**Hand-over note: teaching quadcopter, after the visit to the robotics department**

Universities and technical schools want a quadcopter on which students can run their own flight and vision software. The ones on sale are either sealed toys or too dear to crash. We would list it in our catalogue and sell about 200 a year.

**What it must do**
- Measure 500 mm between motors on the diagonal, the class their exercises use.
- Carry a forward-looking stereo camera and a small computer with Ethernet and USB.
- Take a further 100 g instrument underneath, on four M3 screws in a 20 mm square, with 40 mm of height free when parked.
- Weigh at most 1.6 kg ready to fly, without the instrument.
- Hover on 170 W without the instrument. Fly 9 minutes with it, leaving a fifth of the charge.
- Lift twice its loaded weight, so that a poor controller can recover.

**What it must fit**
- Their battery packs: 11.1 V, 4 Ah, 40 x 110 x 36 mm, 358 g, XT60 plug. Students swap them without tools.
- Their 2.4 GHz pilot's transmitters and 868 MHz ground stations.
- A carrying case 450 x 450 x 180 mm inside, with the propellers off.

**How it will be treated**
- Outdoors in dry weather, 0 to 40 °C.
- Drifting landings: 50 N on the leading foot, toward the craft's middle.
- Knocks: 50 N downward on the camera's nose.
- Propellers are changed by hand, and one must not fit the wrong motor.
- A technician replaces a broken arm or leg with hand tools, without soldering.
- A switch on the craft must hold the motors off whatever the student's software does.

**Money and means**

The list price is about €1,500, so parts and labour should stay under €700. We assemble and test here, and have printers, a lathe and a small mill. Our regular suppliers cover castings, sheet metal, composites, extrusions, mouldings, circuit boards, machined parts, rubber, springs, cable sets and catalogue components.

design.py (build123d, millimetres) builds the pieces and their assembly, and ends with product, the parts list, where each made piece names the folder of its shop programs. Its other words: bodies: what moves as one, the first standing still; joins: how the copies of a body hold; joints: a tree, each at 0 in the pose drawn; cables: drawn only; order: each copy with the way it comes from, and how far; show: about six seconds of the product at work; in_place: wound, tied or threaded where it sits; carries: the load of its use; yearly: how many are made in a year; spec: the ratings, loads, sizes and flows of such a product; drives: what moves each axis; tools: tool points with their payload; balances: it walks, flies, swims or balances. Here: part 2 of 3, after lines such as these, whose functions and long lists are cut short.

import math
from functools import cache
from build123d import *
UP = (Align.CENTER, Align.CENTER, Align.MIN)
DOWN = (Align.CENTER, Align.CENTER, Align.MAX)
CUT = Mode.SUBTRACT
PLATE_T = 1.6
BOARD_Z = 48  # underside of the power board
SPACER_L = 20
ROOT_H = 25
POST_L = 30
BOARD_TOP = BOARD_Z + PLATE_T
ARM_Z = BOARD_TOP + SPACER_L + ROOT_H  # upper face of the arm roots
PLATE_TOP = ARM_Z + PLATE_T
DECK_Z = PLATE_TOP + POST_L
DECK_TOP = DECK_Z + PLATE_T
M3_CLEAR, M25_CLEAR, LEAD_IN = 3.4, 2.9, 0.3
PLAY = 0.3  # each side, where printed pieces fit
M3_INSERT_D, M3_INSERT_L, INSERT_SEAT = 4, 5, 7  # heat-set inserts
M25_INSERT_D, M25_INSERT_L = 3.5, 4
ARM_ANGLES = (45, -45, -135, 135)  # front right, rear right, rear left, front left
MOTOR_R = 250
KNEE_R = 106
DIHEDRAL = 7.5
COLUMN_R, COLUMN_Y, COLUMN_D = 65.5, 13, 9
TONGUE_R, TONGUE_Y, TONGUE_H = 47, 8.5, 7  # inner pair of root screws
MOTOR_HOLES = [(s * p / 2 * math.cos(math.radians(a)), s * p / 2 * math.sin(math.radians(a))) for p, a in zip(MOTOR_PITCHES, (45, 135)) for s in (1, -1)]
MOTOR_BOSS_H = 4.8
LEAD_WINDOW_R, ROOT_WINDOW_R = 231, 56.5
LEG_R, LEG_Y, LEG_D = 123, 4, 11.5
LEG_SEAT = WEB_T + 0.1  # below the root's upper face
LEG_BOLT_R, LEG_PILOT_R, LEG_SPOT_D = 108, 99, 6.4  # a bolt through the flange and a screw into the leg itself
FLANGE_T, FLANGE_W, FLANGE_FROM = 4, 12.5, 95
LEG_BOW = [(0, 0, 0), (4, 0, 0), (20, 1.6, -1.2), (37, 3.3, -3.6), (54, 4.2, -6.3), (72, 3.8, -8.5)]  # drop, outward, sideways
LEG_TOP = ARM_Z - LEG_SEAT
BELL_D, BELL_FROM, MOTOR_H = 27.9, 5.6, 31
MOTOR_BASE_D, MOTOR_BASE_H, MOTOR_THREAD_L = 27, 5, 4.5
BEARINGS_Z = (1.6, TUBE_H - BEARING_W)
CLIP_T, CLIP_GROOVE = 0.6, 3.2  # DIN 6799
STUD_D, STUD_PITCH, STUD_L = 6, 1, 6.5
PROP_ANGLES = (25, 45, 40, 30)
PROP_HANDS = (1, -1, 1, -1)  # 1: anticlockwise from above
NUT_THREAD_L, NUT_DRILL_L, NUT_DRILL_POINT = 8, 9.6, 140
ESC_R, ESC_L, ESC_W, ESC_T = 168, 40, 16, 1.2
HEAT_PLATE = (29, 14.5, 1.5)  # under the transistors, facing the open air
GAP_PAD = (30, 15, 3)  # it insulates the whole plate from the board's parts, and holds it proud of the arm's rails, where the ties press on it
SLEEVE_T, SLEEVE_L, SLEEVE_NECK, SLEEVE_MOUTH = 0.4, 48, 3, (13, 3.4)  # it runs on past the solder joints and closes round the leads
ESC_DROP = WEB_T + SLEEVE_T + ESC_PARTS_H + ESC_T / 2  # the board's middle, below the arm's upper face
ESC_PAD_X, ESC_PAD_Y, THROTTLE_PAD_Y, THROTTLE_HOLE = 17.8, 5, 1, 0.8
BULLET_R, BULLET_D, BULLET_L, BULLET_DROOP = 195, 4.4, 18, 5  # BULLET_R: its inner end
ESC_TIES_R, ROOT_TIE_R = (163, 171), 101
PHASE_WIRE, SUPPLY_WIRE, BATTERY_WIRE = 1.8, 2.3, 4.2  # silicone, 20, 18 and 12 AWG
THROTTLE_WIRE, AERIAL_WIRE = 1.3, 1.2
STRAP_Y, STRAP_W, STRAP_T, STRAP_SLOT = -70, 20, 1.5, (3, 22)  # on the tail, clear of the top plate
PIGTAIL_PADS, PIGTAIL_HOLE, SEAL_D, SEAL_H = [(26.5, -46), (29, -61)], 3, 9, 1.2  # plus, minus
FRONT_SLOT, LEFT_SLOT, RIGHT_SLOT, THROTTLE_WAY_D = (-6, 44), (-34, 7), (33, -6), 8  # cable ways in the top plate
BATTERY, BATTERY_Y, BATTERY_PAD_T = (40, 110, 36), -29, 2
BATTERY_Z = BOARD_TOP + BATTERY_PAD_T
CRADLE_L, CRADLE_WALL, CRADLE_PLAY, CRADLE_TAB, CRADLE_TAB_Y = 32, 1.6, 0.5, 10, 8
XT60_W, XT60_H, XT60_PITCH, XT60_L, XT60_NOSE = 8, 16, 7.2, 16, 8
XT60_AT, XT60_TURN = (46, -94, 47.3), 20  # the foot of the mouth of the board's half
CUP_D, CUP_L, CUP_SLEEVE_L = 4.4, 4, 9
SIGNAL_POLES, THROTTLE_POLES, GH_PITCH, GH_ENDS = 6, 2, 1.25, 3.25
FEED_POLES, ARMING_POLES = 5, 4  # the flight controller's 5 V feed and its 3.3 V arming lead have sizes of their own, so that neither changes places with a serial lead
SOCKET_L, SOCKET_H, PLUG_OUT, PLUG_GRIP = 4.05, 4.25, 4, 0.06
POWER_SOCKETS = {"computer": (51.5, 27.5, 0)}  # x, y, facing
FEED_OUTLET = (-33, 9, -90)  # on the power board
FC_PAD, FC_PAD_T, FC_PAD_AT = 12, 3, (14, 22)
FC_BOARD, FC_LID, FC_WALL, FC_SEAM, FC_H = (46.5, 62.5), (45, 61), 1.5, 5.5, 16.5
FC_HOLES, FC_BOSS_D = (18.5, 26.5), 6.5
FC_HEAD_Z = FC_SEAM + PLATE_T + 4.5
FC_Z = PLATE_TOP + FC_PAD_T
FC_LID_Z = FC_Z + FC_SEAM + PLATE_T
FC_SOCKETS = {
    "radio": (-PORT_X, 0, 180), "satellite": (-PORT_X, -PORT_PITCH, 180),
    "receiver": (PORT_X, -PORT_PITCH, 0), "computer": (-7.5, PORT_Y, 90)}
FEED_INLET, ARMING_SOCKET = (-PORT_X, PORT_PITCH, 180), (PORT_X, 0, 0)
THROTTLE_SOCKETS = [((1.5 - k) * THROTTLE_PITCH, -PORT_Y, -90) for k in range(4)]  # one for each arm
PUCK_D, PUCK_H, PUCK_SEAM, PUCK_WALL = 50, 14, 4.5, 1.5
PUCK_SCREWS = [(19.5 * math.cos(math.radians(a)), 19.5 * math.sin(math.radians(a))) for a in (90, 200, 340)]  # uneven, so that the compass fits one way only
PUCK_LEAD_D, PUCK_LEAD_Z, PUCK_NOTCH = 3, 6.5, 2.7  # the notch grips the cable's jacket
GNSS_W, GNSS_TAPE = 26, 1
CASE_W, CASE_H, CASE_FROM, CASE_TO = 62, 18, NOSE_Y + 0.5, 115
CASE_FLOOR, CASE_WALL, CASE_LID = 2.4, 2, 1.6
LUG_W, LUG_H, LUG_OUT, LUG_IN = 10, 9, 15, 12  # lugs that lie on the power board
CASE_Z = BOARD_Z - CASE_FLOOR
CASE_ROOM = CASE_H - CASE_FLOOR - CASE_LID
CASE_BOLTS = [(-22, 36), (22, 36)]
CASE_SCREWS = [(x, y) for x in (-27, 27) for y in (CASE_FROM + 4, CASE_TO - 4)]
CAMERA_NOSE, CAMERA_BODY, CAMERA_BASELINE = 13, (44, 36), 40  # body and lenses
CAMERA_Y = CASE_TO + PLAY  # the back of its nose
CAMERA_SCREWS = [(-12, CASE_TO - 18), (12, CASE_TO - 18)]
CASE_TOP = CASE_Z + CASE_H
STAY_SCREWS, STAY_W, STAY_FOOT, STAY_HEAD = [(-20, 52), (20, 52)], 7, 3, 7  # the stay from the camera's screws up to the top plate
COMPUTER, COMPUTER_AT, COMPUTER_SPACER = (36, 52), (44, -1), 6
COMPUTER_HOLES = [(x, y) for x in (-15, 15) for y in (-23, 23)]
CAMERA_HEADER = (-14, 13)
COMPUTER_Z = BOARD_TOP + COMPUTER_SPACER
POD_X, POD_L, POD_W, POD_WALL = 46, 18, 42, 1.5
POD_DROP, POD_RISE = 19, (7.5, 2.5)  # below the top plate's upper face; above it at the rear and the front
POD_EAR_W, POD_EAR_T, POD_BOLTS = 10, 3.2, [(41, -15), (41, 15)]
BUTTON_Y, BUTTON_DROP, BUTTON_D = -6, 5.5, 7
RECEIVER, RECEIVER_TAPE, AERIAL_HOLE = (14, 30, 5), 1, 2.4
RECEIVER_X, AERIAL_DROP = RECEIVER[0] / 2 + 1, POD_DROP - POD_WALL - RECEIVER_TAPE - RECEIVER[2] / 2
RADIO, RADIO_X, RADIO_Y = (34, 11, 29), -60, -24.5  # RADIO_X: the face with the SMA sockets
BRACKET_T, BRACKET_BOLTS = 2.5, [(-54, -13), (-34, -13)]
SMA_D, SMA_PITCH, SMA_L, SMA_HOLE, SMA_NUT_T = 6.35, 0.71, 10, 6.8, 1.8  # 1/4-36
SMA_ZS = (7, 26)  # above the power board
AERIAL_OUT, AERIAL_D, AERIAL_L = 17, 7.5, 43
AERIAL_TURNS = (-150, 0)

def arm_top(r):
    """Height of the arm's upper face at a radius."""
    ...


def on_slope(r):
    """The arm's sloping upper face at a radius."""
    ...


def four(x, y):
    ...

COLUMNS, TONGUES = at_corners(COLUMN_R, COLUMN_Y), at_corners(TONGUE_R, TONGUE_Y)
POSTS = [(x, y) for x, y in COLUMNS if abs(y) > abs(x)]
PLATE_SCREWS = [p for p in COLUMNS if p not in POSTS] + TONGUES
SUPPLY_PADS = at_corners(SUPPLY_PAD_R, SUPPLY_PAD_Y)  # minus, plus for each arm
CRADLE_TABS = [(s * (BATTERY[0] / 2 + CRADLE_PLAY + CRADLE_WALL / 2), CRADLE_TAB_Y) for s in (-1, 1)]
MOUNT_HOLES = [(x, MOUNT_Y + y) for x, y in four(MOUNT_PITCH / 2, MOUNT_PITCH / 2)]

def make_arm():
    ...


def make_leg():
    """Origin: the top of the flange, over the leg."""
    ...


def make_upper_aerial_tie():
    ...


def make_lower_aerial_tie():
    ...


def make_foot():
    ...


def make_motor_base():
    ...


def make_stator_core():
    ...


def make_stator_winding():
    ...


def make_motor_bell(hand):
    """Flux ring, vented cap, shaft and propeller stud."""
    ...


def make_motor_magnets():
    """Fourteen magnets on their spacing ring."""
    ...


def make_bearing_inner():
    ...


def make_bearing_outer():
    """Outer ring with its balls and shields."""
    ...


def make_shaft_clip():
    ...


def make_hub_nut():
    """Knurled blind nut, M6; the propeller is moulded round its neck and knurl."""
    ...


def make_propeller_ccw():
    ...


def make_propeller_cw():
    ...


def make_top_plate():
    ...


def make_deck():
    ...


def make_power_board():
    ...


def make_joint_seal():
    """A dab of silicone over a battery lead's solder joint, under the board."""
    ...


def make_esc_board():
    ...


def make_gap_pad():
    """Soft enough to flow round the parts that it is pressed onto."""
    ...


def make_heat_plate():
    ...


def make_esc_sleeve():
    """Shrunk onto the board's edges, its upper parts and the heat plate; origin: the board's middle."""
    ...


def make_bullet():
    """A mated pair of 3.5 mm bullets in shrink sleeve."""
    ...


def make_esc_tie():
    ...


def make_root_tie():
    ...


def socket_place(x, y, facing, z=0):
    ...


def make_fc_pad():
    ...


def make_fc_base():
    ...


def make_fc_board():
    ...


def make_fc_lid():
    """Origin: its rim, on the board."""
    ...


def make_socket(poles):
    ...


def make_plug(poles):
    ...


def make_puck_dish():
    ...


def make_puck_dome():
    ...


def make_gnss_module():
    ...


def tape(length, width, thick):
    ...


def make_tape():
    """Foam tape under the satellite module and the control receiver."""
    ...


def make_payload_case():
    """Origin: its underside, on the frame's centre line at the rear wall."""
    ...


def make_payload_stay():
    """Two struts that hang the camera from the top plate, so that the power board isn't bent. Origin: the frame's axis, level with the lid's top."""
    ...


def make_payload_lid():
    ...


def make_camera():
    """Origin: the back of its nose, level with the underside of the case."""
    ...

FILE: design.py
@cache
def make_lens():
    with BuildPart() as lens:
        Cylinder(5, 1.6, align=UP)
        fillet(lens.edges().group_by(Axis.Z)[-1], 1)
    return lens.part


# ======== Computer (bought)

@cache
def make_computer():
    with BuildPart() as board:
        with BuildSketch():
            RectangleRounded(*COMPUTER, 3)
        extrude(amount=PLATE_T)
        with Locations(*COMPUTER_HOLES):
            Hole(M25_CLEAR / 2)
        with Locations((-10, 0, PLATE_T)):  # processor and heat sink
            Box(13, 20, 2.5, align=UP)
            with GridLocations(2.4, 0, 5, 1):
                Box(1, 20, 7, align=UP)
        with Locations((-5, 20, PLATE_T), (-5, -20, PLATE_T)):  # power and serial sockets with their plugs
            Box(9, 5, 6, align=UP)
        with Locations((*CAMERA_HEADER, PLATE_T)):  # USB header with the camera's plug
            Box(6, 5, 6, align=UP)
    return board.part


@cache
def make_network_socket():
    """RJ45; origin: the foot of its mouth, which faces +x."""
    with BuildPart() as socket:
        Box(19, 16, 15, align=(Align.MAX, Align.CENTER, Align.MIN))
        with Locations((0, 0, 4.5)):
            Box(26, 11.9, 7, align=UP, mode=CUT)
            Box(26, 6.2, 3, align=DOWN, mode=CUT)
    return socket.part


@cache
def make_usb_socket():
    """USB A, on edge."""
    with BuildPart() as socket:
        Box(17, 6.5, 14, align=(Align.MAX, Align.CENTER, Align.MIN))
        with Locations((0, 0, 0.75)):
            Box(18, 5.1, 12.5, align=UP, mode=CUT)
        with Locations((-1, 1, 1.5)):
            Box(9, 1.8, 11, align=(Align.MAX, Align.CENTER, Align.MIN))
    return socket.part


# ======== Side pod

def pod_face(inset):
    with BuildSketch(Plane.YZ) as face:
        w = POD_W / 2 - inset
        Polygon((-w, inset - POD_DROP), (w, inset - POD_DROP), (w, POD_RISE[1] - inset), (-w, POD_RISE[0] - inset), align=None)
        fillet(face.vertices(), 3.5 - inset)
    return face.sketch


@cache
def make_pod():
    """Origin: its open back, level with the top plate's upper face."""
    with BuildPart() as pod:
        extrude(pod_face(0), amount=POD_L, dir=(1, 0, 0))
        fillet(pod.faces().sort_by(Axis.X)[-1].edges(), 1.4)
        with BuildSketch(Plane.YZ):  # the ears run on under the roof
            add(Plane.YZ.to_local_coords(pod_face(POD_WALL)))
            with Locations(*[(y, POD_EAR_T / 2) for _, y in POD_BOLTS]):
                Rectangle(POD_EAR_W, POD_EAR_T, mode=CUT)
        extrude(amount=POD_L - POD_WALL, dir=(1, 0, 0), mode=CUT)
        for x, y in POD_BOLTS:
            with BuildSketch() as ear:
                with Locations((x - POD_X - 4.5, y)):
                    Rectangle(POD_X - x + 4.5, POD_EAR_W, align=(Align.MIN, Align.CENTER))
                fillet(ear.vertices().group_by(Axis.X)[0], 3.5)
            extrude(amount=POD_EAR_T)
            with Locations((x - POD_X, y, POD_EAR_T)):
                Hole(M3_CLEAR / 2, POD_EAR_T)
        with Locations((POD_L, BUTTON_Y, -BUTTON_DROP)):
            Cylinder(BUTTON_D / 2 + PLAY, 3 * POD_WALL, rotation=(0, 90, 0), mode=CUT)
        with Locations((RECEIVER_X, 0, -AERIAL_DROP)):  # the receiver's aerials leave at both ends
            Cylinder(AERIAL_HOLE / 2, POD_W + 1, rotation=(90, 0, 0), mode=CUT)
    return pod.part


@cache
def make_button():
    """Origin: the panel's outer face."""
    with BuildPart() as button:
        with BuildSketch(Plane.XZ):
            r = BUTTON_D / 2
            Polygon((0, -10), (r - 0.5, -10), (r - 0.5, -6), (r, -6), (r, 0), (5, 0), (5, 0.8), (4.3, 1.5), (2.8, 1.5), (2.8, 2.6), (2.2, 3), (0, 3), align=None)
        revolve(axis=Axis.Z)
    return button.part


@cache
def make_receiver():
    with BuildPart() as receiver:
        Box(*RECEIVER, align=UP)
        fillet(receiver.edges().filter_by(Axis.Y), 1)
    return receiver.part


# ======== Data radio and aerials

@cache
def make_radio_bracket():
    """Origin: on the power board, under the radio's socket face."""
    near, far = -RADIO[1] / 2 - 1, BRACKET_BOLTS[0][1] - RADIO_Y + 5
    with BuildPart() as bracket:
        with BuildSketch():
            with Locations((-BRACKET_T, near)):
                RectangleRounded(RADIO[0] + BRACKET_T, far - near, 1, align=(Align.MIN, Align.MIN))
        extrude(amount=BRACKET_T)
        with BuildSketch(Plane.YZ) as wall:
            Polygon((near + 1, 0), (far - 1, 0), (far - 1, BRACKET_T + 4), (RADIO[1] / 2, SMA_ZS[1] + 5.5), (near + 1, SMA_ZS[1] + 5.5), align=None)
            fillet(wall.vertices().group_by(Axis.Y)[-1], 3)
        extrude(amount=-BRACKET_T)
        with BuildSketch(Plane.XZ.offset(-RADIO[1] / 2 - PLAY)):  # gusset beside the radio
            Polygon((-BRACKET_T, 0), (20, 0), (20, BRACKET_T), (0, SMA_ZS[1]), (-BRACKET_T, SMA_ZS[1]), align=None)
        extrude(amount=-2)
        with Locations(*[(0, 0, z) for z in SMA_ZS]):
            Cylinder(SMA_HOLE / 2, 2 * BRACKET_T, rotation=(0, 90, 0), mode=CUT)
        with Locations(*[(x - RADIO_X, y - RADIO_Y, BRACKET_T) for x, y in BRACKET_BOLTS]):
            Hole(M3_CLEAR / 2, BRACKET_T)
    return bracket.part


@cache
def make_radio():
    with BuildPart() as radio:
        with Locations((0, 0, BRACKET_T)):
            Box(*RADIO, align=(Align.MIN, Align.CENTER, Align.MIN))
        fillet(radio.edges().filter_by(Axis.X), 1.5)
        with Locations(*[(-SMA_L / 2, 0, z) for z in SMA_ZS]):
            Cylinder(SMA_D / 2, SMA_L, rotation=(0, 90, 0))
    return radio.part


def hexagon_nut(flats, height, bore):
    with BuildPart() as nut:
        Cylinder(0.58 * flats, height, align=UP)
        chamfer(nut.edges().filter_by(GeomType.CIRCLE), 0.07 * flats)
        with BuildSketch():
            RegularPolygon(flats / 2, 6, major_radius=False)
        extrude(amount=height, mode=Mode.INTERSECT)
        Hole(bore / 2)
    return nut.part


@cache
def make_sma_nut():
    return hexagon_nut(8, SMA_NUT_T, SMA_D)


@cache
def make_button_nut():
    return hexagon_nut(9, 2, BUTTON_D)


@cache
def make_aerial_elbow():
    """Origin: the SMA socket's foot; z runs out along it, the whip leaves along +y."""
    with BuildPart() as elbow:
        with Locations((0, 0, SMA_L - 4.5)):
            add(hexagon_nut(8, 7, SMA_D))
        with Locations((0, 0, SMA_L)):
            Cylinder(SMA_D / 2 + 0.1, AERIAL_OUT - SMA_L - 3, align=UP)
        with Locations((0, 0, AERIAL_OUT)):
            Box(7, 7, 7)
    return elbow.part


@cache
def make_aerial_whip():
    with BuildPart() as whip:
        with BuildSketch(Plane.XY.offset(AERIAL_OUT)) as half:
            Polygon((0, 3.5), (AERIAL_D / 2, 3.5), (AERIAL_D / 2 - 0.2, AERIAL_L), (0, AERIAL_L), align=None)
            fillet(half.vertices().group_by(Axis.Y)[-1].sort_by(Axis.X)[-1], 2.5)
        revolve(axis=Axis((0, 0, AERIAL_OUT), (0, 1, 0)))
    return whip.part


# ======== Battery

@cache
def make_battery():
    with BuildPart() as pack:
        Box(*BATTERY, align=UP)
        fillet(pack.edges(), 2.5)
    return pack.part


@cache
def make_battery_pad():
    return tape(BATTERY[0] - 4, BATTERY[1] - 14, BATTERY_PAD_T)


@cache
def make_cradle():
    """The pack's nose slides into it; it stands between the plates, keyed into both. Origin: the board's top, under the pack's front face."""
    room, roof, high = BATTERY[0] + 2 * CRADLE_PLAY, BATTERY_PAD_T + BATTERY[2] + CRADLE_PLAY, ARM_Z - BOARD_TOP
    behind, tab_y = (Align.CENTER, Align.MAX, Align.MIN), CRADLE_TAB_Y - BATTERY_Y - BATTERY[1] / 2
    with BuildPart() as cradle:
        with Locations((0, CRADLE_WALL)):
            Box(room + 2 * CRADLE_WALL, CRADLE_L + CRADLE_WALL, high, align=behind)
        fillet(cradle.edges().filter_by(Axis.Z).group_by(Axis.Y)[-1], CRADLE_WALL)
        Box(room, CRADLE_L, roof, align=behind, mode=CUT)
        with Locations((0, 0, roof + CRADLE_WALL)):
            Box(room, CRADLE_L, high, align=behind, mode=CUT)
        chamfer([e for e in cradle.edges().group_by(Axis.Y)[0] if abs(e.center().X) < room / 2 + 0.1 and 0.1 < e.center().Z < roof + 0.1], 0.7)
        for plane, at, width in ((Plane.YZ, -CRADLE_L / 2, CRADLE_L - 14), (Plane.XZ, 0, room - 20)):  # windows
            with BuildSketch(plane):
                with Locations((at, roof / 2)):
                    RectangleRounded(width, roof - 16, 5)
            extrude(amount=room, both=True, mode=CUT)
        for z, align in ((0, DOWN), (high, UP)):
            with Locations(*[(x, tab_y, z) for x, _ in CRADLE_TABS]):
                Box(CRADLE_WALL, CRADLE_TAB, PLATE_T, align=align)
        ends = cradle.edges().group_by(Axis.Z)
        chamfer(ends[0] + ends[-1], LEAD_IN)
    return cradle.part


@cache
def make_strap():
    """Round the pack and the board; origin: the board's underside."""
    high = PLATE_T + BATTERY_PAD_T + BATTERY[2]
    with BuildPart() as strap:
        with BuildSketch(Plane.XZ):
            for grow, mode in ((STRAP_T, Mode.ADD), (0, CUT)):
                with BuildSketch(mode=Mode.PRIVATE) as loop:
                    with Locations((0, high / 2)):
                        Rectangle(BATTERY[0] + 2 * grow, high + 2 * grow)
                    fillet(loop.vertices().group_by(Axis.Y)[-1], 2.5 + grow)
                    if grow:
                        fillet(loop.vertices().group_by(Axis.Y)[0], grow)
                add(loop.sketch, mode=mode)
        extrude(amount=STRAP_W / 2, both=True)
        with Locations((-BATTERY[0] / 2 - STRAP_T, 0, high / 2 + 2)):  # the hooked end, laid back on itself
            Box(STRAP_T, STRAP_W, 22, align=(Align.MAX, Align.CENTER, Align.CENTER))
    return strap.part


def xt60_face(inset):
    """The keyed section of an XT60, on edge: its bevelled side, the minus pole, lies below."""
    with BuildSketch(Plane.XZ) as face:
        with Locations((0, XT60_H / 2)):
            Rectangle(XT60_W - 2 * inset, XT60_H - 2 * inset)
        chamfer(face.vertices().group_by(Axis.Y)[0], 2.4 - inset / 2)
    return face.sketch


def xt60_back(y, way):
    """The finger grooves and the solder cups at a half's back face: places for each."""
    return ([(s * XT60_W / 2, y - way * step, XT60_H / 2) for s in (-1, 1) for step in (2, 4, 6)],
            [(0, y + way * CUP_L / 2, XT60_H / 2 + s * XT60_PITCH / 2) for s in (-1, 1)])


@cache
def make_xt60_board_half():
    """On the power board's pigtail. Origin: the foot of its mouth, which faces -y."""
    grooves, cups = xt60_back(XT60_L, 1)
    with BuildPart() as plug:
        extrude(xt60_face(0), amount=XT60_L, dir=(0, 1, 0))
        extrude(xt60_face(0.8), amount=XT60_NOSE, dir=(0, 1, 0), mode=CUT)
        with Locations(*grooves):
            Box(0.8, 1, 9, mode=CUT)
        with Locations(*cups):
            Cylinder(CUP_D / 2, CUP_L, rotation=(90, 0, 0))
    return plug.part


@cache
def make_xt60_lead_half():
    grooves, cups = xt60_back(XT60_NOSE - XT60_L, -1)
    with BuildPart() as plug:
        extrude(xt60_face(0), amount=XT60_L - XT60_NOSE, dir=(0, -1, 0))
        extrude(xt60_face(0.8 - PLUG_GRIP / 2), amount=XT60_NOSE, dir=(0, 1, 0))
        with Locations(*grooves):
            Box(0.8, 1, 9, mode=CUT)
        with Locations(*cups):
            Cylinder(CUP_D / 2, CUP_L, rotation=(90, 0, 0))
    return plug.part


@cache
def make_lead_sleeve():
    with BuildPart() as sleeve:
        Cylinder(2.8, CUP_SLEEVE_L, align=UP)
        chamfer(sleeve.edges().group_by(Axis.Z)[-1], 0.3)
        Hole(CUP_D / 2 - 0.04)
    return sleeve.part


@cache
def make_balance_plug():
    """JST XH, four poles."""
    with BuildPart() as plug:
        Box(12.3, 7.7, 4.1, align=UP)
        with Locations((-3.8, 0, 4.1), (3.8, 0, 4.1)):
            Box(0.9, 6, 0.8, align=UP)
    return plug.part


# ======== Fasteners

def screw(d, length, head_d, head_h, key, crown):
    with BuildPart() as part:
        with BuildSketch(Plane.XZ):
            with BuildLine():
                rim = 0.15 * head_h if crown else head_h - 0.3
                top = 0.7 * key if crown else head_d / 2 - 0.3
                Polyline((top, head_h), (0, head_h), (0, -length), (d / 2 - 0.3, -length), (d / 2, 0.3 - length), (d / 2, 0), (head_d / 2, 0), (head_d / 2, rim))
                RadiusArc((head_d / 2, rim), (top, head_h), -0.55 * head_d)
            make_face()
        revolve(axis=Axis.Z)
        with BuildSketch(Plane.XY.offset(head_h)):
            RegularPolygon(key / 2, 6, major_radius=False)
        extrude(amount=-0.6 * head_h, mode=CUT)
    return part.part


@cache
def make_button_screw(d, length):
    return screw(d, length, *{3: (5.7, 1.65, 2), 2.5: (4.7, 1.4, 1.5)}[d], True)


@cache
def make_motor_screw():
    return screw(3, 8, 5.5, 3, 2.5, False)


@cache
def make_tapping_screw():
    with BuildPart() as part:
        with BuildSketch(Plane.XZ):
            Polygon((0, -9.5), (0.2, -9.5), (1.1, -7.75), (1.1, 0), (2.1, 0), (2.1, 1.05), (1.4, 1.8), (0, 1.8), align=None)
        revolve(axis=Axis.Z)
        with Locations((0, 0, 1.8)):
            Box(2, 0.5, 2, mode=CUT)
            Box(0.5, 2, 2, mode=CUT)
    return part.part


@cache
def make_lock_nut():
    with BuildPart() as nut:
        add(hexagon_nut(5.5, 2.4, 3))
        with Locations((0, 0, 2.4)):
            Cylinder(2.6, 1.6, align=UP)
        chamfer(nut.edges().group_by(Axis.Z)[-1], 0.4)
        Hole(1.5)
    return nut.part


@cache
def make_insert(d, outside, length):
    with BuildPart() as insert:
        Cylinder(outside / 2, length, align=DOWN)
        Hole(d / 2)
    return insert.part


def hexagon_bar(flats, length):
    with BuildPart() as bar:
        Cylinder(0.59 * flats, length, align=UP)
        chamfer(bar.edges().filter_by(GeomType.CIRCLE), 0.08 * flats)
        with BuildSketch():
            RegularPolygon(flats / 2, 6, major_radius=False, rotation=30)
        extrude(amount=length, mode=Mode.INTERSECT)
    return bar.part


@cache
def make_stud_spacer(length):
    """Hexagon M3 with a 6 mm stud."""
    with BuildPart() as spacer:
        add(hexagon_bar(5.5, length))
        with Locations((0, 0, length)):
            Cylinder(1.5, 6, align=DOWN, mode=CUT)
        Cylinder(1.175, 0.75, align=DOWN)
        with Locations((0, 0, -0.75)):
            Cylinder(1.5, 5.25, align=DOWN)
        chamfer(spacer.edges().group_by(Axis.Z)[0], 0.3)
    return spacer.part


@cache
def make_computer_spacer():
    with BuildPart() as spacer:
        add(hexagon_bar(5, COMPUTER_SPACER))
        Hole(1.25)
    return spacer.part


# ======== Places

FLIP = Rot(180, 0, 0)
ARMS = [Pos(0, 0, ARM_Z) * Rot(0, 0, a) for a in ARM_ANGLES]
MOTORS = [arm * on_slope(MOTOR_R) for arm in ARMS]
PROPS = [motor * Pos(0, 0, MOTOR_H) * Rot(0, 0, p - a) for motor, p, a in zip(MOTORS, PROP_ANGLES, ARM_ANGLES)]
LEGS = [arm * Pos(LEG_R, LEG_Y, -LEG_SEAT) for arm in ARMS]
ESCS = [arm * on_slope(ESC_R) * Pos(0, 0, -ESC_DROP) for arm in ARMS]
BULLETS = [arm * on_slope(BULLET_R) * Pos(0, y, -ESC_DROP - (ESC_T + PHASE_WIRE) / 2) * Rot(0, BULLET_DROOP, 0) * Pos(BULLET_L / 2, 0) for arm in ARMS for y in (-ESC_PAD_Y, 0, ESC_PAD_Y)]
SOCKETS = {f"controller {name}": socket_place(*s, FC_LID_Z) for name, s in FC_SOCKETS.items()}
SOCKETS |= {f"power {name}": socket_place(*s, BOARD_TOP) for name, s in POWER_SOCKETS.items()}
THROTTLES = [socket_place(*s, FC_LID_Z) for s in THROTTLE_SOCKETS]
FEEDS = [socket_place(*FEED_OUTLET, BOARD_TOP), socket_place(*FEED_INLET, FC_LID_Z)]
ARMING_PLACE = socket_place(*ARMING_SOCKET, FC_LID_Z)
COMPUTER_PLACE = Pos(*COMPUTER_AT, COMPUTER_Z)
CAMERA_PLACE = Pos(0, CAMERA_Y, CASE_Z)
RADIO_PLACE = Pos(RADIO_X, RADIO_Y, BOARD_TOP)
SMAS = [RADIO_PLACE * Pos(0, 0, z) * Rot(90 + turn, 0, 0) * Rot(0, -90, 0) for z, turn in zip(SMA_ZS, AERIAL_TURNS)]
BUTTON_PLACE = Pos(POD_X + POD_L, BUTTON_Y, PLATE_TOP - BUTTON_DROP) * Rot(0, 90, 0)
RECEIVER_PLACE = Pos(POD_X + RECEIVER_X, 0, PLATE_TOP - POD_DROP + POD_WALL)
XT60_PLACE = Pos(*XT60_AT) * Rot(0, 0, XT60_TURN)
LEAD_SLEEVES = [XT60_PLACE * Pos(0, y, XT60_H / 2 + s * XT60_PITCH / 2) * Rot(turn, 0, 0) for y, turn in ((XT60_NOSE - XT60_L, 90), (XT60_L, -90)) for s in (1, -1)]
BALANCE_PLACE = Pos(-22, -68, 98) * Rot(0, 0, 20)
BOLTS = [(p, BOARD_Z, BOARD_TOP + BRACKET_T, True) for p in BRACKET_BOLTS]  # place, the head's face, the nut's face, head below
BOLTS += [(p, PLATE_TOP + POD_EAR_T, ARM_Z, False) for p in POD_BOLTS]

if __name__ == "__main__":
    pair = (1, -1)
    assembly = Compound(children=[
        Pos(0, 0, BOARD_Z) * make_power_board(),  # Power board-1
        Pos(0, 0, ARM_Z) * make_top_plate(),  # Top plate-1
        Pos(0, 0, DECK_Z) * make_deck(),  # Deck-1
        *[arm * make_arm() for arm in ARMS],  # Arm
        *[leg * make_leg() for leg in LEGS],  # Leg
        *[leg * Pos(*LEG_BOW[-1][1:], -LEG_TOP) * make_foot() for leg in LEGS],  # Foot
        *[arm * Pos(r, s * y) * make_insert(3, M3_INSERT_D, M3_INSERT_L) for arm in ARMS for r, y in ((COLUMN_R, COLUMN_Y), (TONGUE_R, TONGUE_Y)) for s in pair],  # Arm insert
        *[Pos(*p, ARM_Z - ROOT_H) * FLIP * make_insert(3, M3_INSERT_D, M3_INSERT_L) for p in COLUMNS],  # Arm insert
        *[Pos(*p, ARM_Z - ROOT_H) * FLIP * make_stud_spacer(SPACER_L) for p in COLUMNS],  # Spacer
        *[Pos(*p, PLATE_TOP) * make_stud_spacer(POST_L) for p in POSTS],  # Post
        *[Pos(*p, BOARD_Z) * FLIP * make_button_screw(3, 6) for p in COLUMNS],  # Frame screw
        *[Pos(*p, PLATE_TOP) * make_button_screw(3, 6) for p in PLATE_SCREWS],  # Frame screw
        *[Pos(*p, DECK_TOP) * make_button_screw(3, 6) for p in POSTS],  # Frame screw
        *[Pos(*p, PLATE_TOP) * make_button_screw(3, 6) for p in STAY_SCREWS],  # Frame screw
        LEGS[0] * make_upper_aerial_tie(),  # Upper aerial tie-1
        LEGS[0] * make_lower_aerial_tie(),  # Lower aerial tie-1
        *[leg * make_insert(3, M3_INSERT_D, M3_INSERT_L) for leg in LEGS],  # Leg insert
        *[arm * Pos(LEG_R, LEG_Y) * make_button_screw(3, 8) for arm in ARMS],  # Leg screw
        *[arm * Pos(LEG_BOLT_R, LEG_Y) * make_button_screw(3, 14) for arm in ARMS],  # Leg bolt
        *[arm * Pos(LEG_BOLT_R, LEG_Y, -LEG_SEAT - FLANGE_T) * FLIP * make_lock_nut() for arm in ARMS],  # Leg nut
        *[motor * make_motor_base() for motor in MOTORS[::2]],  # Motor base
        *[motor * make_stator_core() for motor in MOTORS[::2]],  # Stator core
        *[motor * make_stator_winding() for motor in MOTORS[::2]],  # Stator winding
        *[motor * make_motor_bell(1) for motor in MOTORS[::2]],  # Motor bell
        *[motor * make_motor_magnets() for motor in MOTORS[::2]],  # Motor magnets
        *[motor * Pos(0, 0, z) * make_bearing_outer() for motor in MOTORS[::2] for z in BEARINGS_Z],  # Bearing outer ring
        *[motor * Pos(0, 0, z) * make_bearing_inner() for motor in MOTORS[::2] for z in BEARINGS_Z],  # Bearing inner ring
        *[motor * Pos(0, 0, BEARINGS_Z[0] - CLIP_T) * make_shaft_clip() for motor in MOTORS[::2]],  # Shaft clip
        *[motor * make_motor_base() for motor in MOTORS[1::2]],  # Motor base CW
        *[motor * make_stator_core() for motor in MOTORS[1::2]],  # Stator core CW
        *[motor * make_stator_winding() for motor in MOTORS[1::2]],  # Stator winding CW
        *[motor * make_motor_bell(-1) for motor in MOTORS[1::2]],  # Motor bell CW
        *[motor * make_motor_magnets() for motor in MOTORS[1::2]],  # Motor magnets CW
        *[motor * Pos(0, 0, z) * make_bearing_outer() for motor in MOTORS[1::2] for z in BEARINGS_Z],  # Bearing outer ring CW
        *[motor * Pos(0, 0, z) * make_bearing_inner() for motor in MOTORS[1::2] for z in BEARINGS_Z],  # Bearing inner ring CW
        *[motor * Pos(0, 0, BEARINGS_Z[0] - CLIP_T) * make_shaft_clip() for motor in MOTORS[1::2]],  # Shaft clip CW
        *[motor * Pos(*p, -MOTOR_BOSS_H) * FLIP * make_motor_screw() for motor in MOTORS for p in MOTOR_HOLES],  # Motor screw
        *[prop * make_hub_nut() for prop in PROPS[::2]],  # Hub nut right-hand
        *[prop * make_hub_nut() for prop in PROPS[1::2]],  # Hub nut left-hand
        *[prop * make_propeller_ccw() for prop in PROPS[::2]],  # Propeller CCW
        *[prop * make_propeller_cw() for prop in PROPS[1::2]],  # Propeller CW
        *[esc * Pos(0, 0, -ESC_T / 2) * make_esc_board() for esc in ESCS],  # Speed controller board
        *[esc * Pos(0, 0, -ESC_T / 2) * make_gap_pad() for esc in ESCS],  # Gap pad
        *[esc * Pos(0, 0, -ESC_T / 2 - GAP_PAD[2] - HEAT_PLATE[2]) * make_heat_plate() for esc in ESCS],  # Heat plate

        *[esc * make_esc_sleeve() for esc in ESCS],  # Controller sleeve
        *[arm * on_slope(r) * make_esc_tie() for arm in ARMS for r in ESC_TIES_R],  # Controller tie
        *[arm * Pos(ROOT_TIE_R, 0) * make_root_tie() for arm in ARMS],  # Lead tie
        *[place * make_bullet() for place in BULLETS],  # Bullet connector
        *[Pos(*p, PLATE_TOP) * make_fc_pad() for p in four(*FC_PAD_AT)],  # Damping pad
        Pos(0, 0, FC_Z) * make_fc_base(),  # Flight controller base-1
        Pos(0, 0, FC_Z + FC_SEAM) * make_fc_board(),  # Flight controller board-1
        Pos(0, 0, FC_LID_Z) * make_fc_lid(),  # Flight controller lid-1
        *[Pos(*p, FC_Z + FC_SEAM) * make_insert(2.5, M25_INSERT_D, M25_INSERT_L) for p in four(*FC_HOLES)],  # Case insert
        *[Pos(*p, FC_Z + FC_HEAD_Z) * make_button_screw(2.5, 10) for p in four(*FC_HOLES)],  # Controller screw
        *[place * make_socket(SIGNAL_POLES) for place in SOCKETS.values()],  # Signal socket
        *[place * make_plug(SIGNAL_POLES) for place in SOCKETS.values()],  # Signal plug
        *[place * make_socket(THROTTLE_POLES) for place in THROTTLES],  # Throttle socket
        *[place * make_plug(THROTTLE_POLES) for place in THROTTLES],  # Throttle plug
        *[place * make_socket(FEED_POLES) for place in FEEDS],  # Feed socket
        *[place * make_plug(FEED_POLES) for place in FEEDS],  # Feed plug
        ARMING_PLACE * make_socket(ARMING_POLES),  # Arming socket-1
        ARMING_PLACE * make_plug(ARMING_POLES),  # Arming plug-1
        Pos(0, 0, DECK_TOP) * make_puck_dish(),  # Satellite dish-1
        Pos(0, 0, DECK_TOP) * make_puck_dome(),  # Satellite dome-1
        Pos(0, 0, DECK_TOP + PUCK_WALL) * make_tape(),  # Foam tape-1
        Pos(0, 0, DECK_TOP + PUCK_WALL + GNSS_TAPE) * make_gnss_module(),  # Satellite module-1
        *[Pos(*p, DECK_Z) * FLIP * make_tapping_screw() for p in PUCK_SCREWS],  # Dome screw
        Pos(0, CASE_FROM, CASE_Z) * make_payload_case(),  # Payload case-1
        Pos(0, CASE_FROM, CASE_Z + CASE_H - CASE_LID) * make_payload_lid(),  # Payload lid-1
        CAMERA_PLACE * make_camera(),  # Camera-1
        *[CAMERA_PLACE * Pos(s * CAMERA_BASELINE / 2, CAMERA_NOSE - 2, CASE_H / 2) * Rot(-90, 0, 0) * make_lens() for s in pair],  # Camera lens
        *[Pos(*p, CASE_Z + CASE_H - CASE_LID) * make_insert(2.5, M25_INSERT_D, M25_INSERT_L) for p in CASE_SCREWS],  # Case insert
        *[Pos(*p, CASE_TOP) * make_button_screw(2.5, 6) for p in CASE_SCREWS],  # Lid screw
        *[Pos(*p, CASE_Z) * FLIP * make_insert(3, M3_INSERT_D, M3_INSERT_L) for p in MOUNT_HOLES],  # Mount insert
        Pos(0, 0, CASE_TOP) * make_payload_stay(),  # Payload stay-1
        *[Pos(*p, ARM_Z) * make_insert(3, M3_INSERT_D, M3_INSERT_L) for p in STAY_SCREWS],  # Stay insert
        *[Pos(*p, CASE_TOP + STAY_FOOT) * make_button_screw(2.5, 10) for p in CAMERA_SCREWS],  # Camera screw
        *[Pos(*p, BOARD_Z) * FLIP * make_button_screw(3, 16) for p in CASE_BOLTS],  # Payload bolt
        *[Pos(*p, BOARD_TOP + LUG_H) * make_lock_nut() for p in CASE_BOLTS],  # Payload nut
        *[Pos(*p, head) * Rot(180 * below, 0, 0) * make_button_screw(3, 10) for p, head, nut, below in BOLTS],  # Bracket screw
        *[Pos(*p, nut) * Rot(180 * (not below), 0, 0) * make_lock_nut() for p, head, nut, below in BOLTS],  # Bracket nut
        COMPUTER_PLACE * make_computer(),  # Computer-1
        COMPUTER_PLACE * Pos(COMPUTER[0] / 2 + 1, 11.5, PLATE_T) * make_network_socket(),  # Network socket-1
        *[COMPUTER_PLACE * Pos(COMPUTER[0] / 2, y, PLATE_T) * make_usb_socket() for y in (-16, -6)],  # USB socket
        *[COMPUTER_PLACE * Pos(*p, -COMPUTER_SPACER) * make_computer_spacer() for p in COMPUTER_HOLES],  # Computer spacer
        *[COMPUTER_PLACE * Pos(*p, -COMPUTER_SPACER - PLATE_T) * FLIP * make_button_screw(2.5, 4) for p in COMPUTER_HOLES],  # Computer screw
        *[COMPUTER_PLACE * Pos(*p, PLATE_T) * make_button_screw(2.5, 4) for p in COMPUTER_HOLES],  # Computer screw
        Pos(POD_X, 0, PLATE_TOP) * make_pod(),  # Side pod-1
        BUTTON_PLACE * make_button(),  # Arming button-1
        BUTTON_PLACE * Pos(0, 0, -POD_WALL) * FLIP * make_button_nut(),  # Button nut-1
        RECEIVER_PLACE * make_tape(),  # Foam tape-2
        RECEIVER_PLACE * Pos(0, 0, RECEIVER_TAPE) * make_receiver(),  # Control receiver-1
        RADIO_PLACE * make_radio_bracket(),  # Radio bracket-1
        RADIO_PLACE * make_radio(),  # Data radio-1
        *[sma * Pos(0, 0, BRACKET_T) * make_sma_nut() for sma in SMAS],  # SMA nut
        *[sma * make_aerial_elbow() for sma in SMAS],  # Aerial elbow
        *[sma * make_aerial_whip() for sma in SMAS],  # Aerial whip
        Pos(0, BATTERY_Y, BOARD_TOP) * make_battery_pad(),  # Battery pad-1
        Pos(0, BATTERY_Y, BATTERY_Z) * make_battery(),  # Battery-1
        Pos(0, BATTERY_Y + BATTERY[1] / 2, BOARD_TOP) * make_cradle(),  # Battery cradle-1
        Pos(0, STRAP_Y, BOARD_Z) * make_strap(),  # Battery strap-1
        *[Pos(*p, BOARD_Z) * make_joint_seal() for p in PIGTAIL_PADS],  # Joint seal
        XT60_PLACE * make_xt60_board_half(),  # XT60 board half-1
        XT60_PLACE * make_xt60_lead_half(),  # XT60 lead half-1
        *[place * make_lead_sleeve() for place in LEAD_SLEEVES],  # Lead sleeve
        BALANCE_PLACE * make_balance_plug(),  # Balance plug-1
    ])


# ======== Cables

def on_arm(k, r, y, h, way=None):
    """A cable's point h above the upper face of arm k, with its way along the slope, across and up."""
    point = ["frame", list((ARMS[k] * Pos(r, y, arm_top(r) + h)).position)]
    if way:
        turn = Rot(0, 0, ARM_ANGLES[k]) * Rot(0, -DIHEDRAL * (r > KNEE_R), 0)
        point.append(list((turn * Pos(*way)).position))
    return point


def on_piece(place, at, way):
    start = (place * Pos(*at)).position
    return ["frame", list(start), list((place * Pos(Vector(at) + Vector(way))).position - start)]


def via(x, y, z, way=None):
    return ["frame", [x, y, z], *([list(way)] if way else [])]


def plug_end(socket, leaving):
    return on_piece(socket, (PLUG_OUT, 0, SOCKET_H / 2), (1 if leaving else -1, 0, 0))


def cup_end(sleeve, leaving):
    points = [on_piece(sleeve, (0, 0, z), (0, 0, 1 if leaving else -1)) for z in (CUP_L, CUP_SLEEVE_L)]
    return points if leaving else points[::-1]


def cable(d, colour, *through):
    return {"d": d, "finish": f"{colour} rubber", "through": list(through)}


def arm_cables(k):
    out, back, low = (1, 0, 0), (-1, 0, 0), -ESC_T / 2

    def from_esc(x, y, d):
        """From a pad under the speed controller to the sleeve's mouth."""
        return [on_piece(ESCS[k], (math.copysign(reach, x), y, low - d / 2), out if x > 0 else back) for reach in (x, SLEEVE_L / 2)]

    for s, colour in ((-1, "#b5202a"), (0, "black"), (1, "#23406e")):  # phases
        bullet = BULLETS[3 * k + 1 + s]
        yield cable(PHASE_WIRE, colour, *from_esc(ESC_PAD_X, s * ESC_PAD_Y, PHASE_WIRE), on_piece(bullet, (-BULLET_L / 2, 0, 0), out))
        yield cable(PHASE_WIRE, colour, on_piece(bullet, (BULLET_L / 2, 0, 0), out), on_arm(k, 224.5, s * 3.6, -13, out),
                    on_arm(k, LEAD_WINDOW_R, s * 2.2, -5, (0, 0, 1)), on_piece(MOTORS[k], (-13, s * 2, 2.8), out), on_piece(MOTORS[k], (-9.4, s * 2, 2.8), out))
    for s, colour, y in ((-1, "black", -7.6), (1, "#b5202a", -4.6)):  # supply
        yield cable(SUPPLY_WIRE, colour, *from_esc(-ESC_PAD_X, s * ESC_PAD_Y, SUPPLY_WIRE), on_arm(k, 125, y, -9, back), on_arm(k, ROOT_TIE_R, y, -11, (-1, 0, -0.2)),
                    on_arm(k, 78, s * 2 - 3, -23), on_arm(k, 65, s * 3.4, -34), via(*SUPPLY_PADS[2 * k + (s > 0)], BOARD_TOP, (0, 0, -1)))
    # The throttle pair rises through the arm's root and runs over the top plate, clear of the battery
    side, plug_x = math.copysign(1, THROTTLE_SOCKETS[k][0]), THROTTLE_SOCKETS[k][0]
    if ARM_ANGLES[k] > 0:
        over = [on_arm(k, 44, 0, 6), via(side * 27, 10, PLATE_TOP + 1, (0, -1, 0)), via(side * 27, -22, PLATE_TOP + 1, (0, -1, 0)), via(side * 22, -45, 103), via(side * 14, -47, 108)]
    else:
        over = [via(side * 31, -44, 107), via(side * 15, -53, 117), via(plug_x + side, -45, 114)]
    yield cable(THROTTLE_WIRE, "#d8c020", *from_esc(-ESC_PAD_X, 0, THROTTLE_WIRE), on_arm(k, 127, -6.5, -5.6, back), on_arm(k, 96, -7, -5, back), on_arm(k, 66, -1, -7.5, back),
                on_arm(k, ROOT_WINDOW_R, 0, 0, (-0.3, 0, 1)), *over, plug_end(THROTTLES[k], False))


def body_cables():
    top, computer_z = BATTERY_Z + BATTERY[2], COMPUTER_Z + PLATE_T + 6
    rear, (plus, minus) = BATTERY_Y - BATTERY[1] / 2, PIGTAIL_PADS
    yield cable(BATTERY_WIRE, "#d0203a", via(-15, rear + 3, top, (0.4, -0.6, 0.7)), via(0, rear - 14, 96, (0.6, -0.8, -0.1)), via(20, rear - 40, 82),
                via(41, rear - 50, 68, (0.85, 0.2, -0.5)), *cup_end(LEAD_SLEEVES[0], False))
    yield cable(BATTERY_WIRE, "black", via(-15, rear, top - 8, (0.4, -1, 0)), via(14, rear - 38, 68), via(39, rear - 51, 58, (0.85, 0.25, -0.35)), *cup_end(LEAD_SLEEVES[1], False))
    yield cable(BATTERY_WIRE, "black", *cup_end(LEAD_SLEEVES[2], True), via(31, -58, 57.5), via(*plus, BOARD_TOP + BATTERY_WIRE / 2, (-0.2, 1, -0.8)))
    yield cable(BATTERY_WIRE, "black", *cup_end(LEAD_SLEEVES[3], True), via(*minus, BOARD_TOP + BATTERY_WIRE / 2, (-1, 0.6, 0)))
    yield cable(2, "black", via(-18, rear + 2, top, (0, -0.2, 1)), on_piece(BALANCE_PLACE, (0, -3.85, 2), (0, 1, 0)))
    yield cable(PUCK_LEAD_D, "black", via(0, -GNSS_W / 2, DECK_TOP + PUCK_LEAD_Z - 1.5, (0, -1, 0.2)), via(0, -PUCK_D / 2, DECK_TOP + PUCK_LEAD_Z, (0, -1, 0)), via(-9, -49, 130.5), via(-16, -61, 117, (-0.3, 0, -1)),
                via(-27, -50, 103, (-0.6, 1, -0.2)), via(-39, -26, 106, (0, 1, 0.2)), plug_end(SOCKETS["controller satellite"], False))
    yield cable(2, "#b5202a", plug_end(FEEDS[0], True), via(-33, -3, 60, (0, 0, 1)), via(-35, 7, 80), via(LEFT_SLOT[0] - 1.5, 12.5, PLATE_TOP, (0, 0, 1)), plug_end(FEEDS[1], False))
    yield cable(2, "black", via(RADIO_X + 24, RADIO_Y + RADIO[1] / 2, BOARD_TOP + 28, (0, 1, 0)), via(LEFT_SLOT[0] - 1.5, 1, PLATE_TOP, (0, 0, 1)), plug_end(SOCKETS["controller radio"], False))
    yield cable(1.6, "black", plug_end(SOCKETS["controller receiver"], True), via(RIGHT_SLOT[0] + 1, -11, PLATE_TOP, (0, 0, -1)), on_piece(RECEIVER_PLACE, (-RECEIVER[0] / 2, -3, 3.5), (1, 0, 0)))
    yield cable(1.6, "black", plug_end(ARMING_PLACE, True), via(RIGHT_SLOT[0] + 1, -1, PLATE_TOP, (0, 0, -1)), via(43, -4, 89, (1, -0.3, 0)), on_piece(BUTTON_PLACE, (0, 0, -10), (0, 0, 1)))
    yield cable(1.6, "black", plug_end(SOCKETS["controller computer"], True), via(*FRONT_SLOT, PLATE_TOP, (0, 0, -1)), via(12, 36, 80), via(28, 26, 79), via(32, 2, 78),
                via(COMPUTER_AT[0] - 5, COMPUTER_AT[1] - 20, computer_z, (0, 0, -1)))
    yield cable(1.8, "#b5202a", plug_end(SOCKETS["power computer"], True), via(62.5, 27.5, 59, (0, 0, 1)), via(48, 24, 72, (-1, -0.4, 0)), via(COMPUTER_AT[0] - 5, COMPUTER_AT[1] + 20, computer_z, (0, 0, -1)))
    lead_z = CASE_Z + CASE_FLOOR + CASE_ROOM - 4
    yield cable(2.6, "black", via(0, CAMERA_Y - CAMERA_BODY[1] - 12, lead_z, (0, -1, 0)), via(0, CASE_FROM, lead_z + 1, (0.15, -1, 0.1)), via(11, 33, 63, (1, -0.15, 0.3)), via(21, 31.5, 65.5, (1, -0.3, 0)),
                on_piece(COMPUTER_PLACE, (CAMERA_HEADER[0], CAMERA_HEADER[1] + 2.5, PLATE_T + 4), (0, -1, -0.2)))
    # The control receiver's aerials lie square to each other, clear of battery and boards: one down the front right leg's flute, one under the rear right arm
    ends = [[on_piece(RECEIVER_PLACE, (0, s * y, RECEIVER_TAPE + RECEIVER[2] / 2), (0, s, 0)) for y in (RECEIVER[1] / 2, POD_W / 2)] for s in (1, -1)]
    flute = [on_piece(LEGS[0], (out, side - LEG_D / 2 + 2, -drop), (0, -0.15, -1)) for drop, out, side in LEG_BOW[2:]]
    yield cable(AERIAL_WIRE, "grey", *ends[0], on_arm(0, 70, -22, -17), on_arm(0, 86, -12, -18), on_arm(0, ROOT_TIE_R, -9.8, -11.6, (1, 0, 0.1)), on_arm(0, 117, -7, -14), *flute)
    yield cable(AERIAL_WIRE, "grey", *ends[1], on_arm(1, 70, 22, -17), on_arm(1, 86, 12, -18), on_arm(1, ROOT_TIE_R, 9.6, -11.6, (1, 0, 0.1)), on_arm(1, 116, 10.5, -14))


# ======== Product

def copies(name, *numbers):
    return [f"{name}-{n}" for n in numbers]


def upto(name, count, first=1):
    return copies(name, *range(first, first + count))


def thread(male, d, pitch, start, end, **more):
    return {"male": male, "d": d, "pitch": pitch, "from": list(start), "to": list(end), **more}


def made(folder, material, finish, **more):
    return {"folder": folder, "material": material, "finish": finish, **more}


def bought(name, material, finish, grams, **more):
    return {"bought": name, "material": material, "finish": finish, "grams": grams, **more}


def put(names, way, travel=30):
    return {"put": [names] if isinstance(names, str) else names, "from": list(way), "travel": travel}


def way(place, direction):
    return on_piece(place, (0, 0, 0), direction)[2]


def spacer_threads(length):
    return [thread(True, 3, 0.5, (0, 0, -0.75), (0, 0, -6)), thread(False, 3, 0.5, (0, 0, length), (0, 0, length - 6))]


ROTORS = ("front right", "rear right", "rear left", "front left")
ABOVE, BELOW = (0, 0, 1), (0, 0, -1)
MOTOR = "brushless outrunner motor 2216, 920 KV, 18 A"
MOTOR_KINDS = {1: ("", "CCW, right-hand M6 stud"), -1: (" CW", "CW, left-hand M6 stud")}  # two part numbers, so that drag tightens each propeller
COMPUTER_NAME = "single-board computer 5 V 5 W, Ethernet and USB"
CAMERA = "stereo camera module, USB, 5 V 1.5 W"
AERIAL = "helical stub aerial 868 MHz, right-angle SMA"
BUTTON = "miniature latching push button with red lamp, M7 bush"
BLACK, YELLOW = "#17181b plastic", "#d9b616 plastic"


def nut_thread(hand):
    return [thread(False, STUD_D, STUD_PITCH, (0, 0, 0), (0, 0, NUT_THREAD_L), left=hand < 0)]


def motor_pieces(hand):
    tag, kind = MOTOR_KINDS[hand]
    name = f"{MOTOR}, {kind}"
    return {
        f"Motor base{tag}": bought(name, "aluminium 7075", "black anodised", 8, threads=[thread(False, 3, 0.5, (x, y, 0), (x, y, MOTOR_THREAD_L)) for x, y in MOTOR_HOLES]),
        f"Stator core{tag}": bought(name, "electrical steel", "grey steel", 15),
        f"Stator winding{tag}": bought(name, "copper", "copper", 11),
        f"Motor bell{tag}": bought(name, "aluminium and steel", "#1b1b1e paint", 17, threads=[thread(True, STUD_D, STUD_PITCH, (0, 0, MOTOR_H), (0, 0, MOTOR_H + STUD_L), left=hand < 0)]),
        f"Motor magnets{tag}": bought(name, "neodymium", "nickel", 11),
        f"Bearing outer ring{tag}": bought(name, "bearing steel", "steel", 0.7),
        f"Bearing inner ring{tag}": bought(name, "bearing steel", "steel", 0.3),
        f"Shaft clip{tag}": bought(name, "spring steel", "blackened steel", 0.1)}


def of_motor(k, name, count=1):
    """The copies of a piece in motor k."""
    return upto(name + MOTOR_KINDS[PROP_HANDS[k]][0], count, count * (k // 2) + 1)


def rotor_parts(k):
    return of_motor(k, "Motor bell") + of_motor(k, "Motor magnets") + of_motor(k, "Bearing inner ring", 2) + of_motor(k, "Shaft clip")


def stator_parts(k):
    return of_motor(k, "Motor base") + of_motor(k, "Stator core") + of_motor(k, "Stator winding") + of_motor(k, "Bearing outer ring", 2)


def propeller_parts(k):
    hand, turn = ("right", "CCW") if PROP_HANDS[k] > 0 else ("left", "CW")
    return [f"Hub nut {hand}-hand-{k // 2 + 1}", f"Propeller {turn}-{k // 2 + 1}"]


def arm_inserts(k):
    return upto("Arm insert", 4, 4 * k + 1), upto("Arm insert", 2, 17 + 2 * k)


def arm_joins(k):
    n = k + 1
    return [*[[insert, f"Arm-{n}", "press"] for some in arm_inserts(k) for insert in some], [f"Leg insert-{n}", f"Leg-{n}", "press"], [f"Foot-{n}", f"Leg-{n}", "press"],
            [*propeller_parts(k)[::-1], "overmould"],
            *[[f"Gap pad-{n}", other, "glue"] for other in (f"Speed controller board-{n}", f"Heat plate-{n}")], [f"Controller sleeve-{n}", f"Speed controller board-{n}", "press"],
            *[[tie, other, "tie"] for tie in upto("Controller tie", 2, 2 * k + 1) for other in (f"Arm-{n}", f"Controller sleeve-{n}")], [f"Lead tie-{n}", f"Arm-{n}", "tie"],
            [f"Throttle socket-{n}", "Flight controller board-1", "solder"], [f"Throttle plug-{n}", f"Throttle socket-{n}", "press"]]


def arm_steps(k):
    n, axis, under = k + 1, way(MOTORS[k], ABOVE), way(MOTORS[k], BELOW)
    return [
        {"group": f"controller {n}", "steps": [
            {"put": [f"Speed controller board-{n}"]}, put(f"Gap pad-{n}", under), put(f"Heat plate-{n}", under), {"put": [f"Controller sleeve-{n}"], "in_place": "shrunk"}]},
        {"group": f"leg {n}", "steps": [{"put": [f"Leg-{n}"]}, put(f"Leg insert-{n}", ABOVE), put(f"Foot-{n}", BELOW)]},
        {"group": f"arm {n}", "steps": [
            {"put": [f"Arm-{n}"]}, put(arm_inserts(k)[0], ABOVE), put(arm_inserts(k)[1], BELOW), put(upto("Spacer", 2, 2 * k + 1), BELOW),
            put(stator_parts(k) + rotor_parts(k), axis), put(upto("Motor screw", 4, 4 * k + 1), under),
            put(f"@leg {n}", BELOW), put([f"Leg screw-{n}", f"Leg bolt-{n}"], ABOVE), put(f"Leg nut-{n}", BELOW, 15),
            put(f"@controller {n}", under), put(upto("Bullet connector", 3, 3 * k + 1), under), {"put": [*upto("Controller tie", 2, 2 * k + 1), f"Lead tie-{n}"], "in_place": "tied"}]},
        put(f"@arm {n}", ABOVE, 100)]


def propeller_steps(k):
    (nut, blades), axis = propeller_parts(k), way(MOTORS[k], ABOVE)
    return [{"group": f"propeller {k + 1}", "steps": [{"put": [nut]}, put(blades, axis)]}, put(f"@propeller {k + 1}", axis)]


def plug_steps(numbers):
    places = list(SOCKETS.values())
    return [put(f"Signal plug-{n}", way(places[n - 1], (1, 0, 0)), 5) for n in numbers]


FC_PORTS, POWER_PORTS = range(1, len(FC_SOCKETS) + 1), range(len(FC_SOCKETS) + 1, len(SOCKETS) + 1)

product = {
    "name": "Research quadcopter, 500 mm, with camera payload",
    "yearly": 200,
    "pieces": {
        "Arm": made("arm", "PA6-GF30", BLACK),
        "Leg": made("leg", "PA6-GF30", BLACK),
        "Foot": made("foot", "TPE", "black rubber"),
        "Propeller CCW": made("propeller_ccw", "PA6-GF30", BLACK),
        "Propeller CW": made("propeller_cw", "PA6-GF30", BLACK),
        "Hub nut right-hand": made("hub_nut_right", "aluminium 6061-T6", "clear anodised aluminium", threads=nut_thread(1)),
        "Hub nut left-hand": made("hub_nut_left", "aluminium 6061-T6", "black anodised", threads=nut_thread(-1)),
        "Top plate": made("top_plate", "FR4", "#202224 plastic"),
        "Deck": made("deck", "FR4", "#2e3226 plastic"),
        "Power board": made("power_board", "FR4", "#4a5030 plastic"),
        "Speed controller board": made("speed_controller", "FR4", BLACK),
        "Flight controller board": made("flight_controller", "FR4", BLACK),
        "Heat plate": made("heat_plate", "aluminium 5052-H32", "aluminium"),
        "Flight controller base": made("controller_base", "PA12", BLACK),
        "Flight controller lid": made("controller_lid", "PA12", "#55585e plastic"),
        "Satellite dish": made("satellite_dish", "PA12", BLACK),
        "Satellite dome": made("satellite_dome", "PA12", BLACK),
        "Side pod": made("side_pod", "PA12", "#36363a plastic"),
        "Radio bracket": made("radio_bracket", "PA12", BLACK),
        "Battery cradle": made("battery_cradle", "PA12", BLACK),
        "Payload stay": made("payload_stay", "PA12", BLACK),
        "Payload case": made("payload_case", "PETG", YELLOW),
        "Payload lid": made("payload_lid", "PETG", YELLOW),
        "Damping pad": made("damping_pad", "foam", "dark grey foam"),
        "Battery pad": made("battery_pad", "foam", "black foam"),
        "Foam tape": made("foam_tape", "foam", "dark grey foam"),
        **motor_pieces(1),
        **motor_pieces(-1),
        "Gap pad": bought("thermal gap pad 30 x 15 x 3, ultra-soft, 3 W/mK, self-adhesive", "silicone", "#8a93a0 rubber", 3.4),
        "Upper aerial tie": bought("cable tie 2.5 x 160, nylon, 80 N", "pa66", BLACK, 0.2, flexible=True),
        "Lower aerial tie": bought("cable tie 2.5 x 160, nylon, 80 N", "pa66", BLACK, 0.2, flexible=True),
        "Joint seal": bought("neutral-cure silicone sealant", "silicone", "#3c4028 rubber", 0.1),
        "Controller sleeve": bought("heat-shrink sleeve 19 mm, shrunk on", "polyolefin", "black rubber", 1, flexible=True),
        "Controller tie": bought("cable tie 2.5 x 160, nylon, 80 N", "pa66", BLACK, 0.3, flexible=True),
        "Lead tie": bought("cable tie 2.5 x 160, nylon, 80 N", "pa66", BLACK, 0.3, flexible=True),
        "Bullet connector": bought("bullet connector pair 3.5 mm, 40 A, sleeved", "brass", "black rubber", 1),
        "Signal socket": bought("JST GH socket, 6 poles, side entry", "LCP", "#e6e0cf plastic", 0.3),
        "Signal plug": bought("JST GH plug, 6 poles", "PBT", "#e6e0cf plastic", 0.15),
        "Throttle socket": bought("JST GH socket, 2 poles, side entry", "LCP", "#e6e0cf plastic", 0.15),
        "Throttle plug": bought("JST GH plug, 2 poles", "PBT", "#e6e0cf plastic", 0.08),
        "Feed socket": bought("JST GH socket, 5 poles, side entry", "LCP", "#e6e0cf plastic", 0.26),
        "Feed plug": bought("JST GH plug, 5 poles", "PBT", "#e6e0cf plastic", 0.13),
        "Arming socket": bought("JST GH socket, 4 poles, side entry", "LCP", "#e6e0cf plastic", 0.22),
        "Arming plug": bought("JST GH plug, 4 poles", "PBT", "#e6e0cf plastic", 0.12),
        "Satellite module": bought("GNSS receiver and compass module with patch aerial, 5 V 50 mA", "ceramic", "#b9a88a plastic", 14),
        "Camera": bought(CAMERA, "aluminium", "#33353b paint", 48, threads=[thread(False, 2.5, 0.45, (x, y - CAMERA_Y, CASE_FLOOR + CASE_ROOM), (x, y - CAMERA_Y, CASE_FLOOR + CASE_ROOM - 6)) for x, y in CAMERA_SCREWS]),
        "Camera lens": bought(CAMERA, "glass", "#101828 plastic", 0.3),
        "Computer": bought(COMPUTER_NAME, "FR4", "#34383c plastic", 16),
        "Network socket": bought(COMPUTER_NAME, "brass", "nickel", 4),
        "USB socket": bought(COMPUTER_NAME, "steel", "nickel", 1.5),
        "Arming button": bought(BUTTON, "brass", "#2a2a2d plastic", 2, threads=[thread(True, BUTTON_D, 0.75, (0, 0, 0), (0, 0, -6))]),
        "Button nut": bought("panel nut M7 x 0.75", "brass", "nickel", 0.5, threads=[thread(False, BUTTON_D, 0.75, (0, 0, 0), (0, 0, 2))]),
        "Control receiver": bought("radio-control receiver 2.4 GHz with two wire aerials, serial output, 5 V 60 mA", "FR4", BLACK, 4),
        "Data radio": bought("data radio 868 MHz with two SMA sockets, 5 V 0.4 A", "aluminium", "black anodised", 18, threads=[thread(True, SMA_D, SMA_PITCH, (0, 0, z), (-SMA_L, 0, z)) for z in SMA_ZS]),
        "SMA nut": bought("SMA panel nut 1/4-36", "brass", "gold", 0.4, threads=[thread(False, SMA_D, SMA_PITCH, (0, 0, 0), (0, 0, SMA_NUT_T))]),
        "Aerial elbow": bought(AERIAL, "brass", "gold", 3.5, threads=[thread(False, SMA_D, SMA_PITCH, (0, 0, SMA_L - 4.5), (0, 0, SMA_L))]),
        "Aerial whip": bought(AERIAL, "TPE", BLACK, 2.5),
        "Battery": bought("lithium polymer battery pack 3S 11.1 V 4 Ah 25 C with balance lead", "lithium polymer", "#1c1d22 plastic", 358),
        "Battery strap": bought("hook-and-loop strap 20 x 200", "fabric", "black fabric", 4, flexible=True),
        "XT60 board half": bought("XT60 plug, 60 A, for leads", "nylon and brass", "#e8a81c plastic", 4),
        "XT60 lead half": bought("XT60 socket, 60 A, for leads", "nylon and brass", "#e8a81c plastic", 3.5),
        "Lead sleeve": bought("heat-shrink sleeve 6 mm over the solder cup", "polyolefin", "black rubber", 0.2, flexible=True),
        "Balance plug": bought("JST XH balance plug, 4 poles", "nylon", "#d5dde4 plastic", 0.4),
        "Spacer": bought("male-female hexagon standoff M3 x 20 + 6, 5.5 across flats, brass", "brass", "nickel", 4.45, threads=spacer_threads(SPACER_L)),
        "Post": bought("male-female hexagon standoff M3 x 30 + 6, 5.5 across flats, brass", "brass", "nickel", 6.68, threads=spacer_threads(POST_L)),
        "Computer spacer": bought("hexagon standoff M2.5 x 6, female-female, 5 across flats, brass", "brass", "nickel", 0.91,
                                  threads=[thread(False, 2.5, 0.45, (0, 0, z), (0, 0, COMPUTER_SPACER / 2)) for z in (0, COMPUTER_SPACER)]),
        "Arm insert": {"bought": "INSERT M3x5"},
        "Case insert": {"bought": "INSERT M2.5x4"},
        "Frame screw": {"bought": "ISO7380 M3x6", "finish": "zinc steel"},
        "Leg insert": {"bought": "INSERT M3x5"},
        "Stay insert": {"bought": "INSERT M3x5"},
        "Mount insert": {"bought": "INSERT M3x5"},
        "Leg screw": {"bought": "ISO7380 M3x8", "finish": "blackened steel"},
        "Leg bolt": {"bought": "ISO7380 M3x14", "finish": "blackened steel"},
        "Leg nut": {"bought": "ISO10511 M3", "finish": "blackened steel"},
        "Motor screw": {"bought": "ISO4762 M3x8", "finish": "zinc steel"},
        "Bracket screw": {"bought": "ISO7380 M3x10", "finish": "blackened steel"},
        "Bracket nut": {"bought": "ISO10511 M3"},
        "Payload bolt": {"bought": "ISO7380 M3x16", "finish": "blackened steel"},
        "Payload nut": {"bought": "ISO10511 M3"},
        "Controller screw": {"bought": "ISO7380 M2.5x10"},
        "Camera screw": {"bought": "ISO7380 M2.5x10"},
        "Lid screw": {"bought": "ISO7380 M2.5x6"},
        "Computer screw": {"bought": "ISO7380 M2.5x4", "finish": "blackened steel"},
        "Dome screw": {"bought": "TAPPING 2.2x9.5", "finish": "blackened steel"},
    },
    "bodies": {"frame": ["Power board-1"], **{f"{name} rotor": rotor_parts(k) + propeller_parts(k) for k, name in enumerate(ROTORS)}},
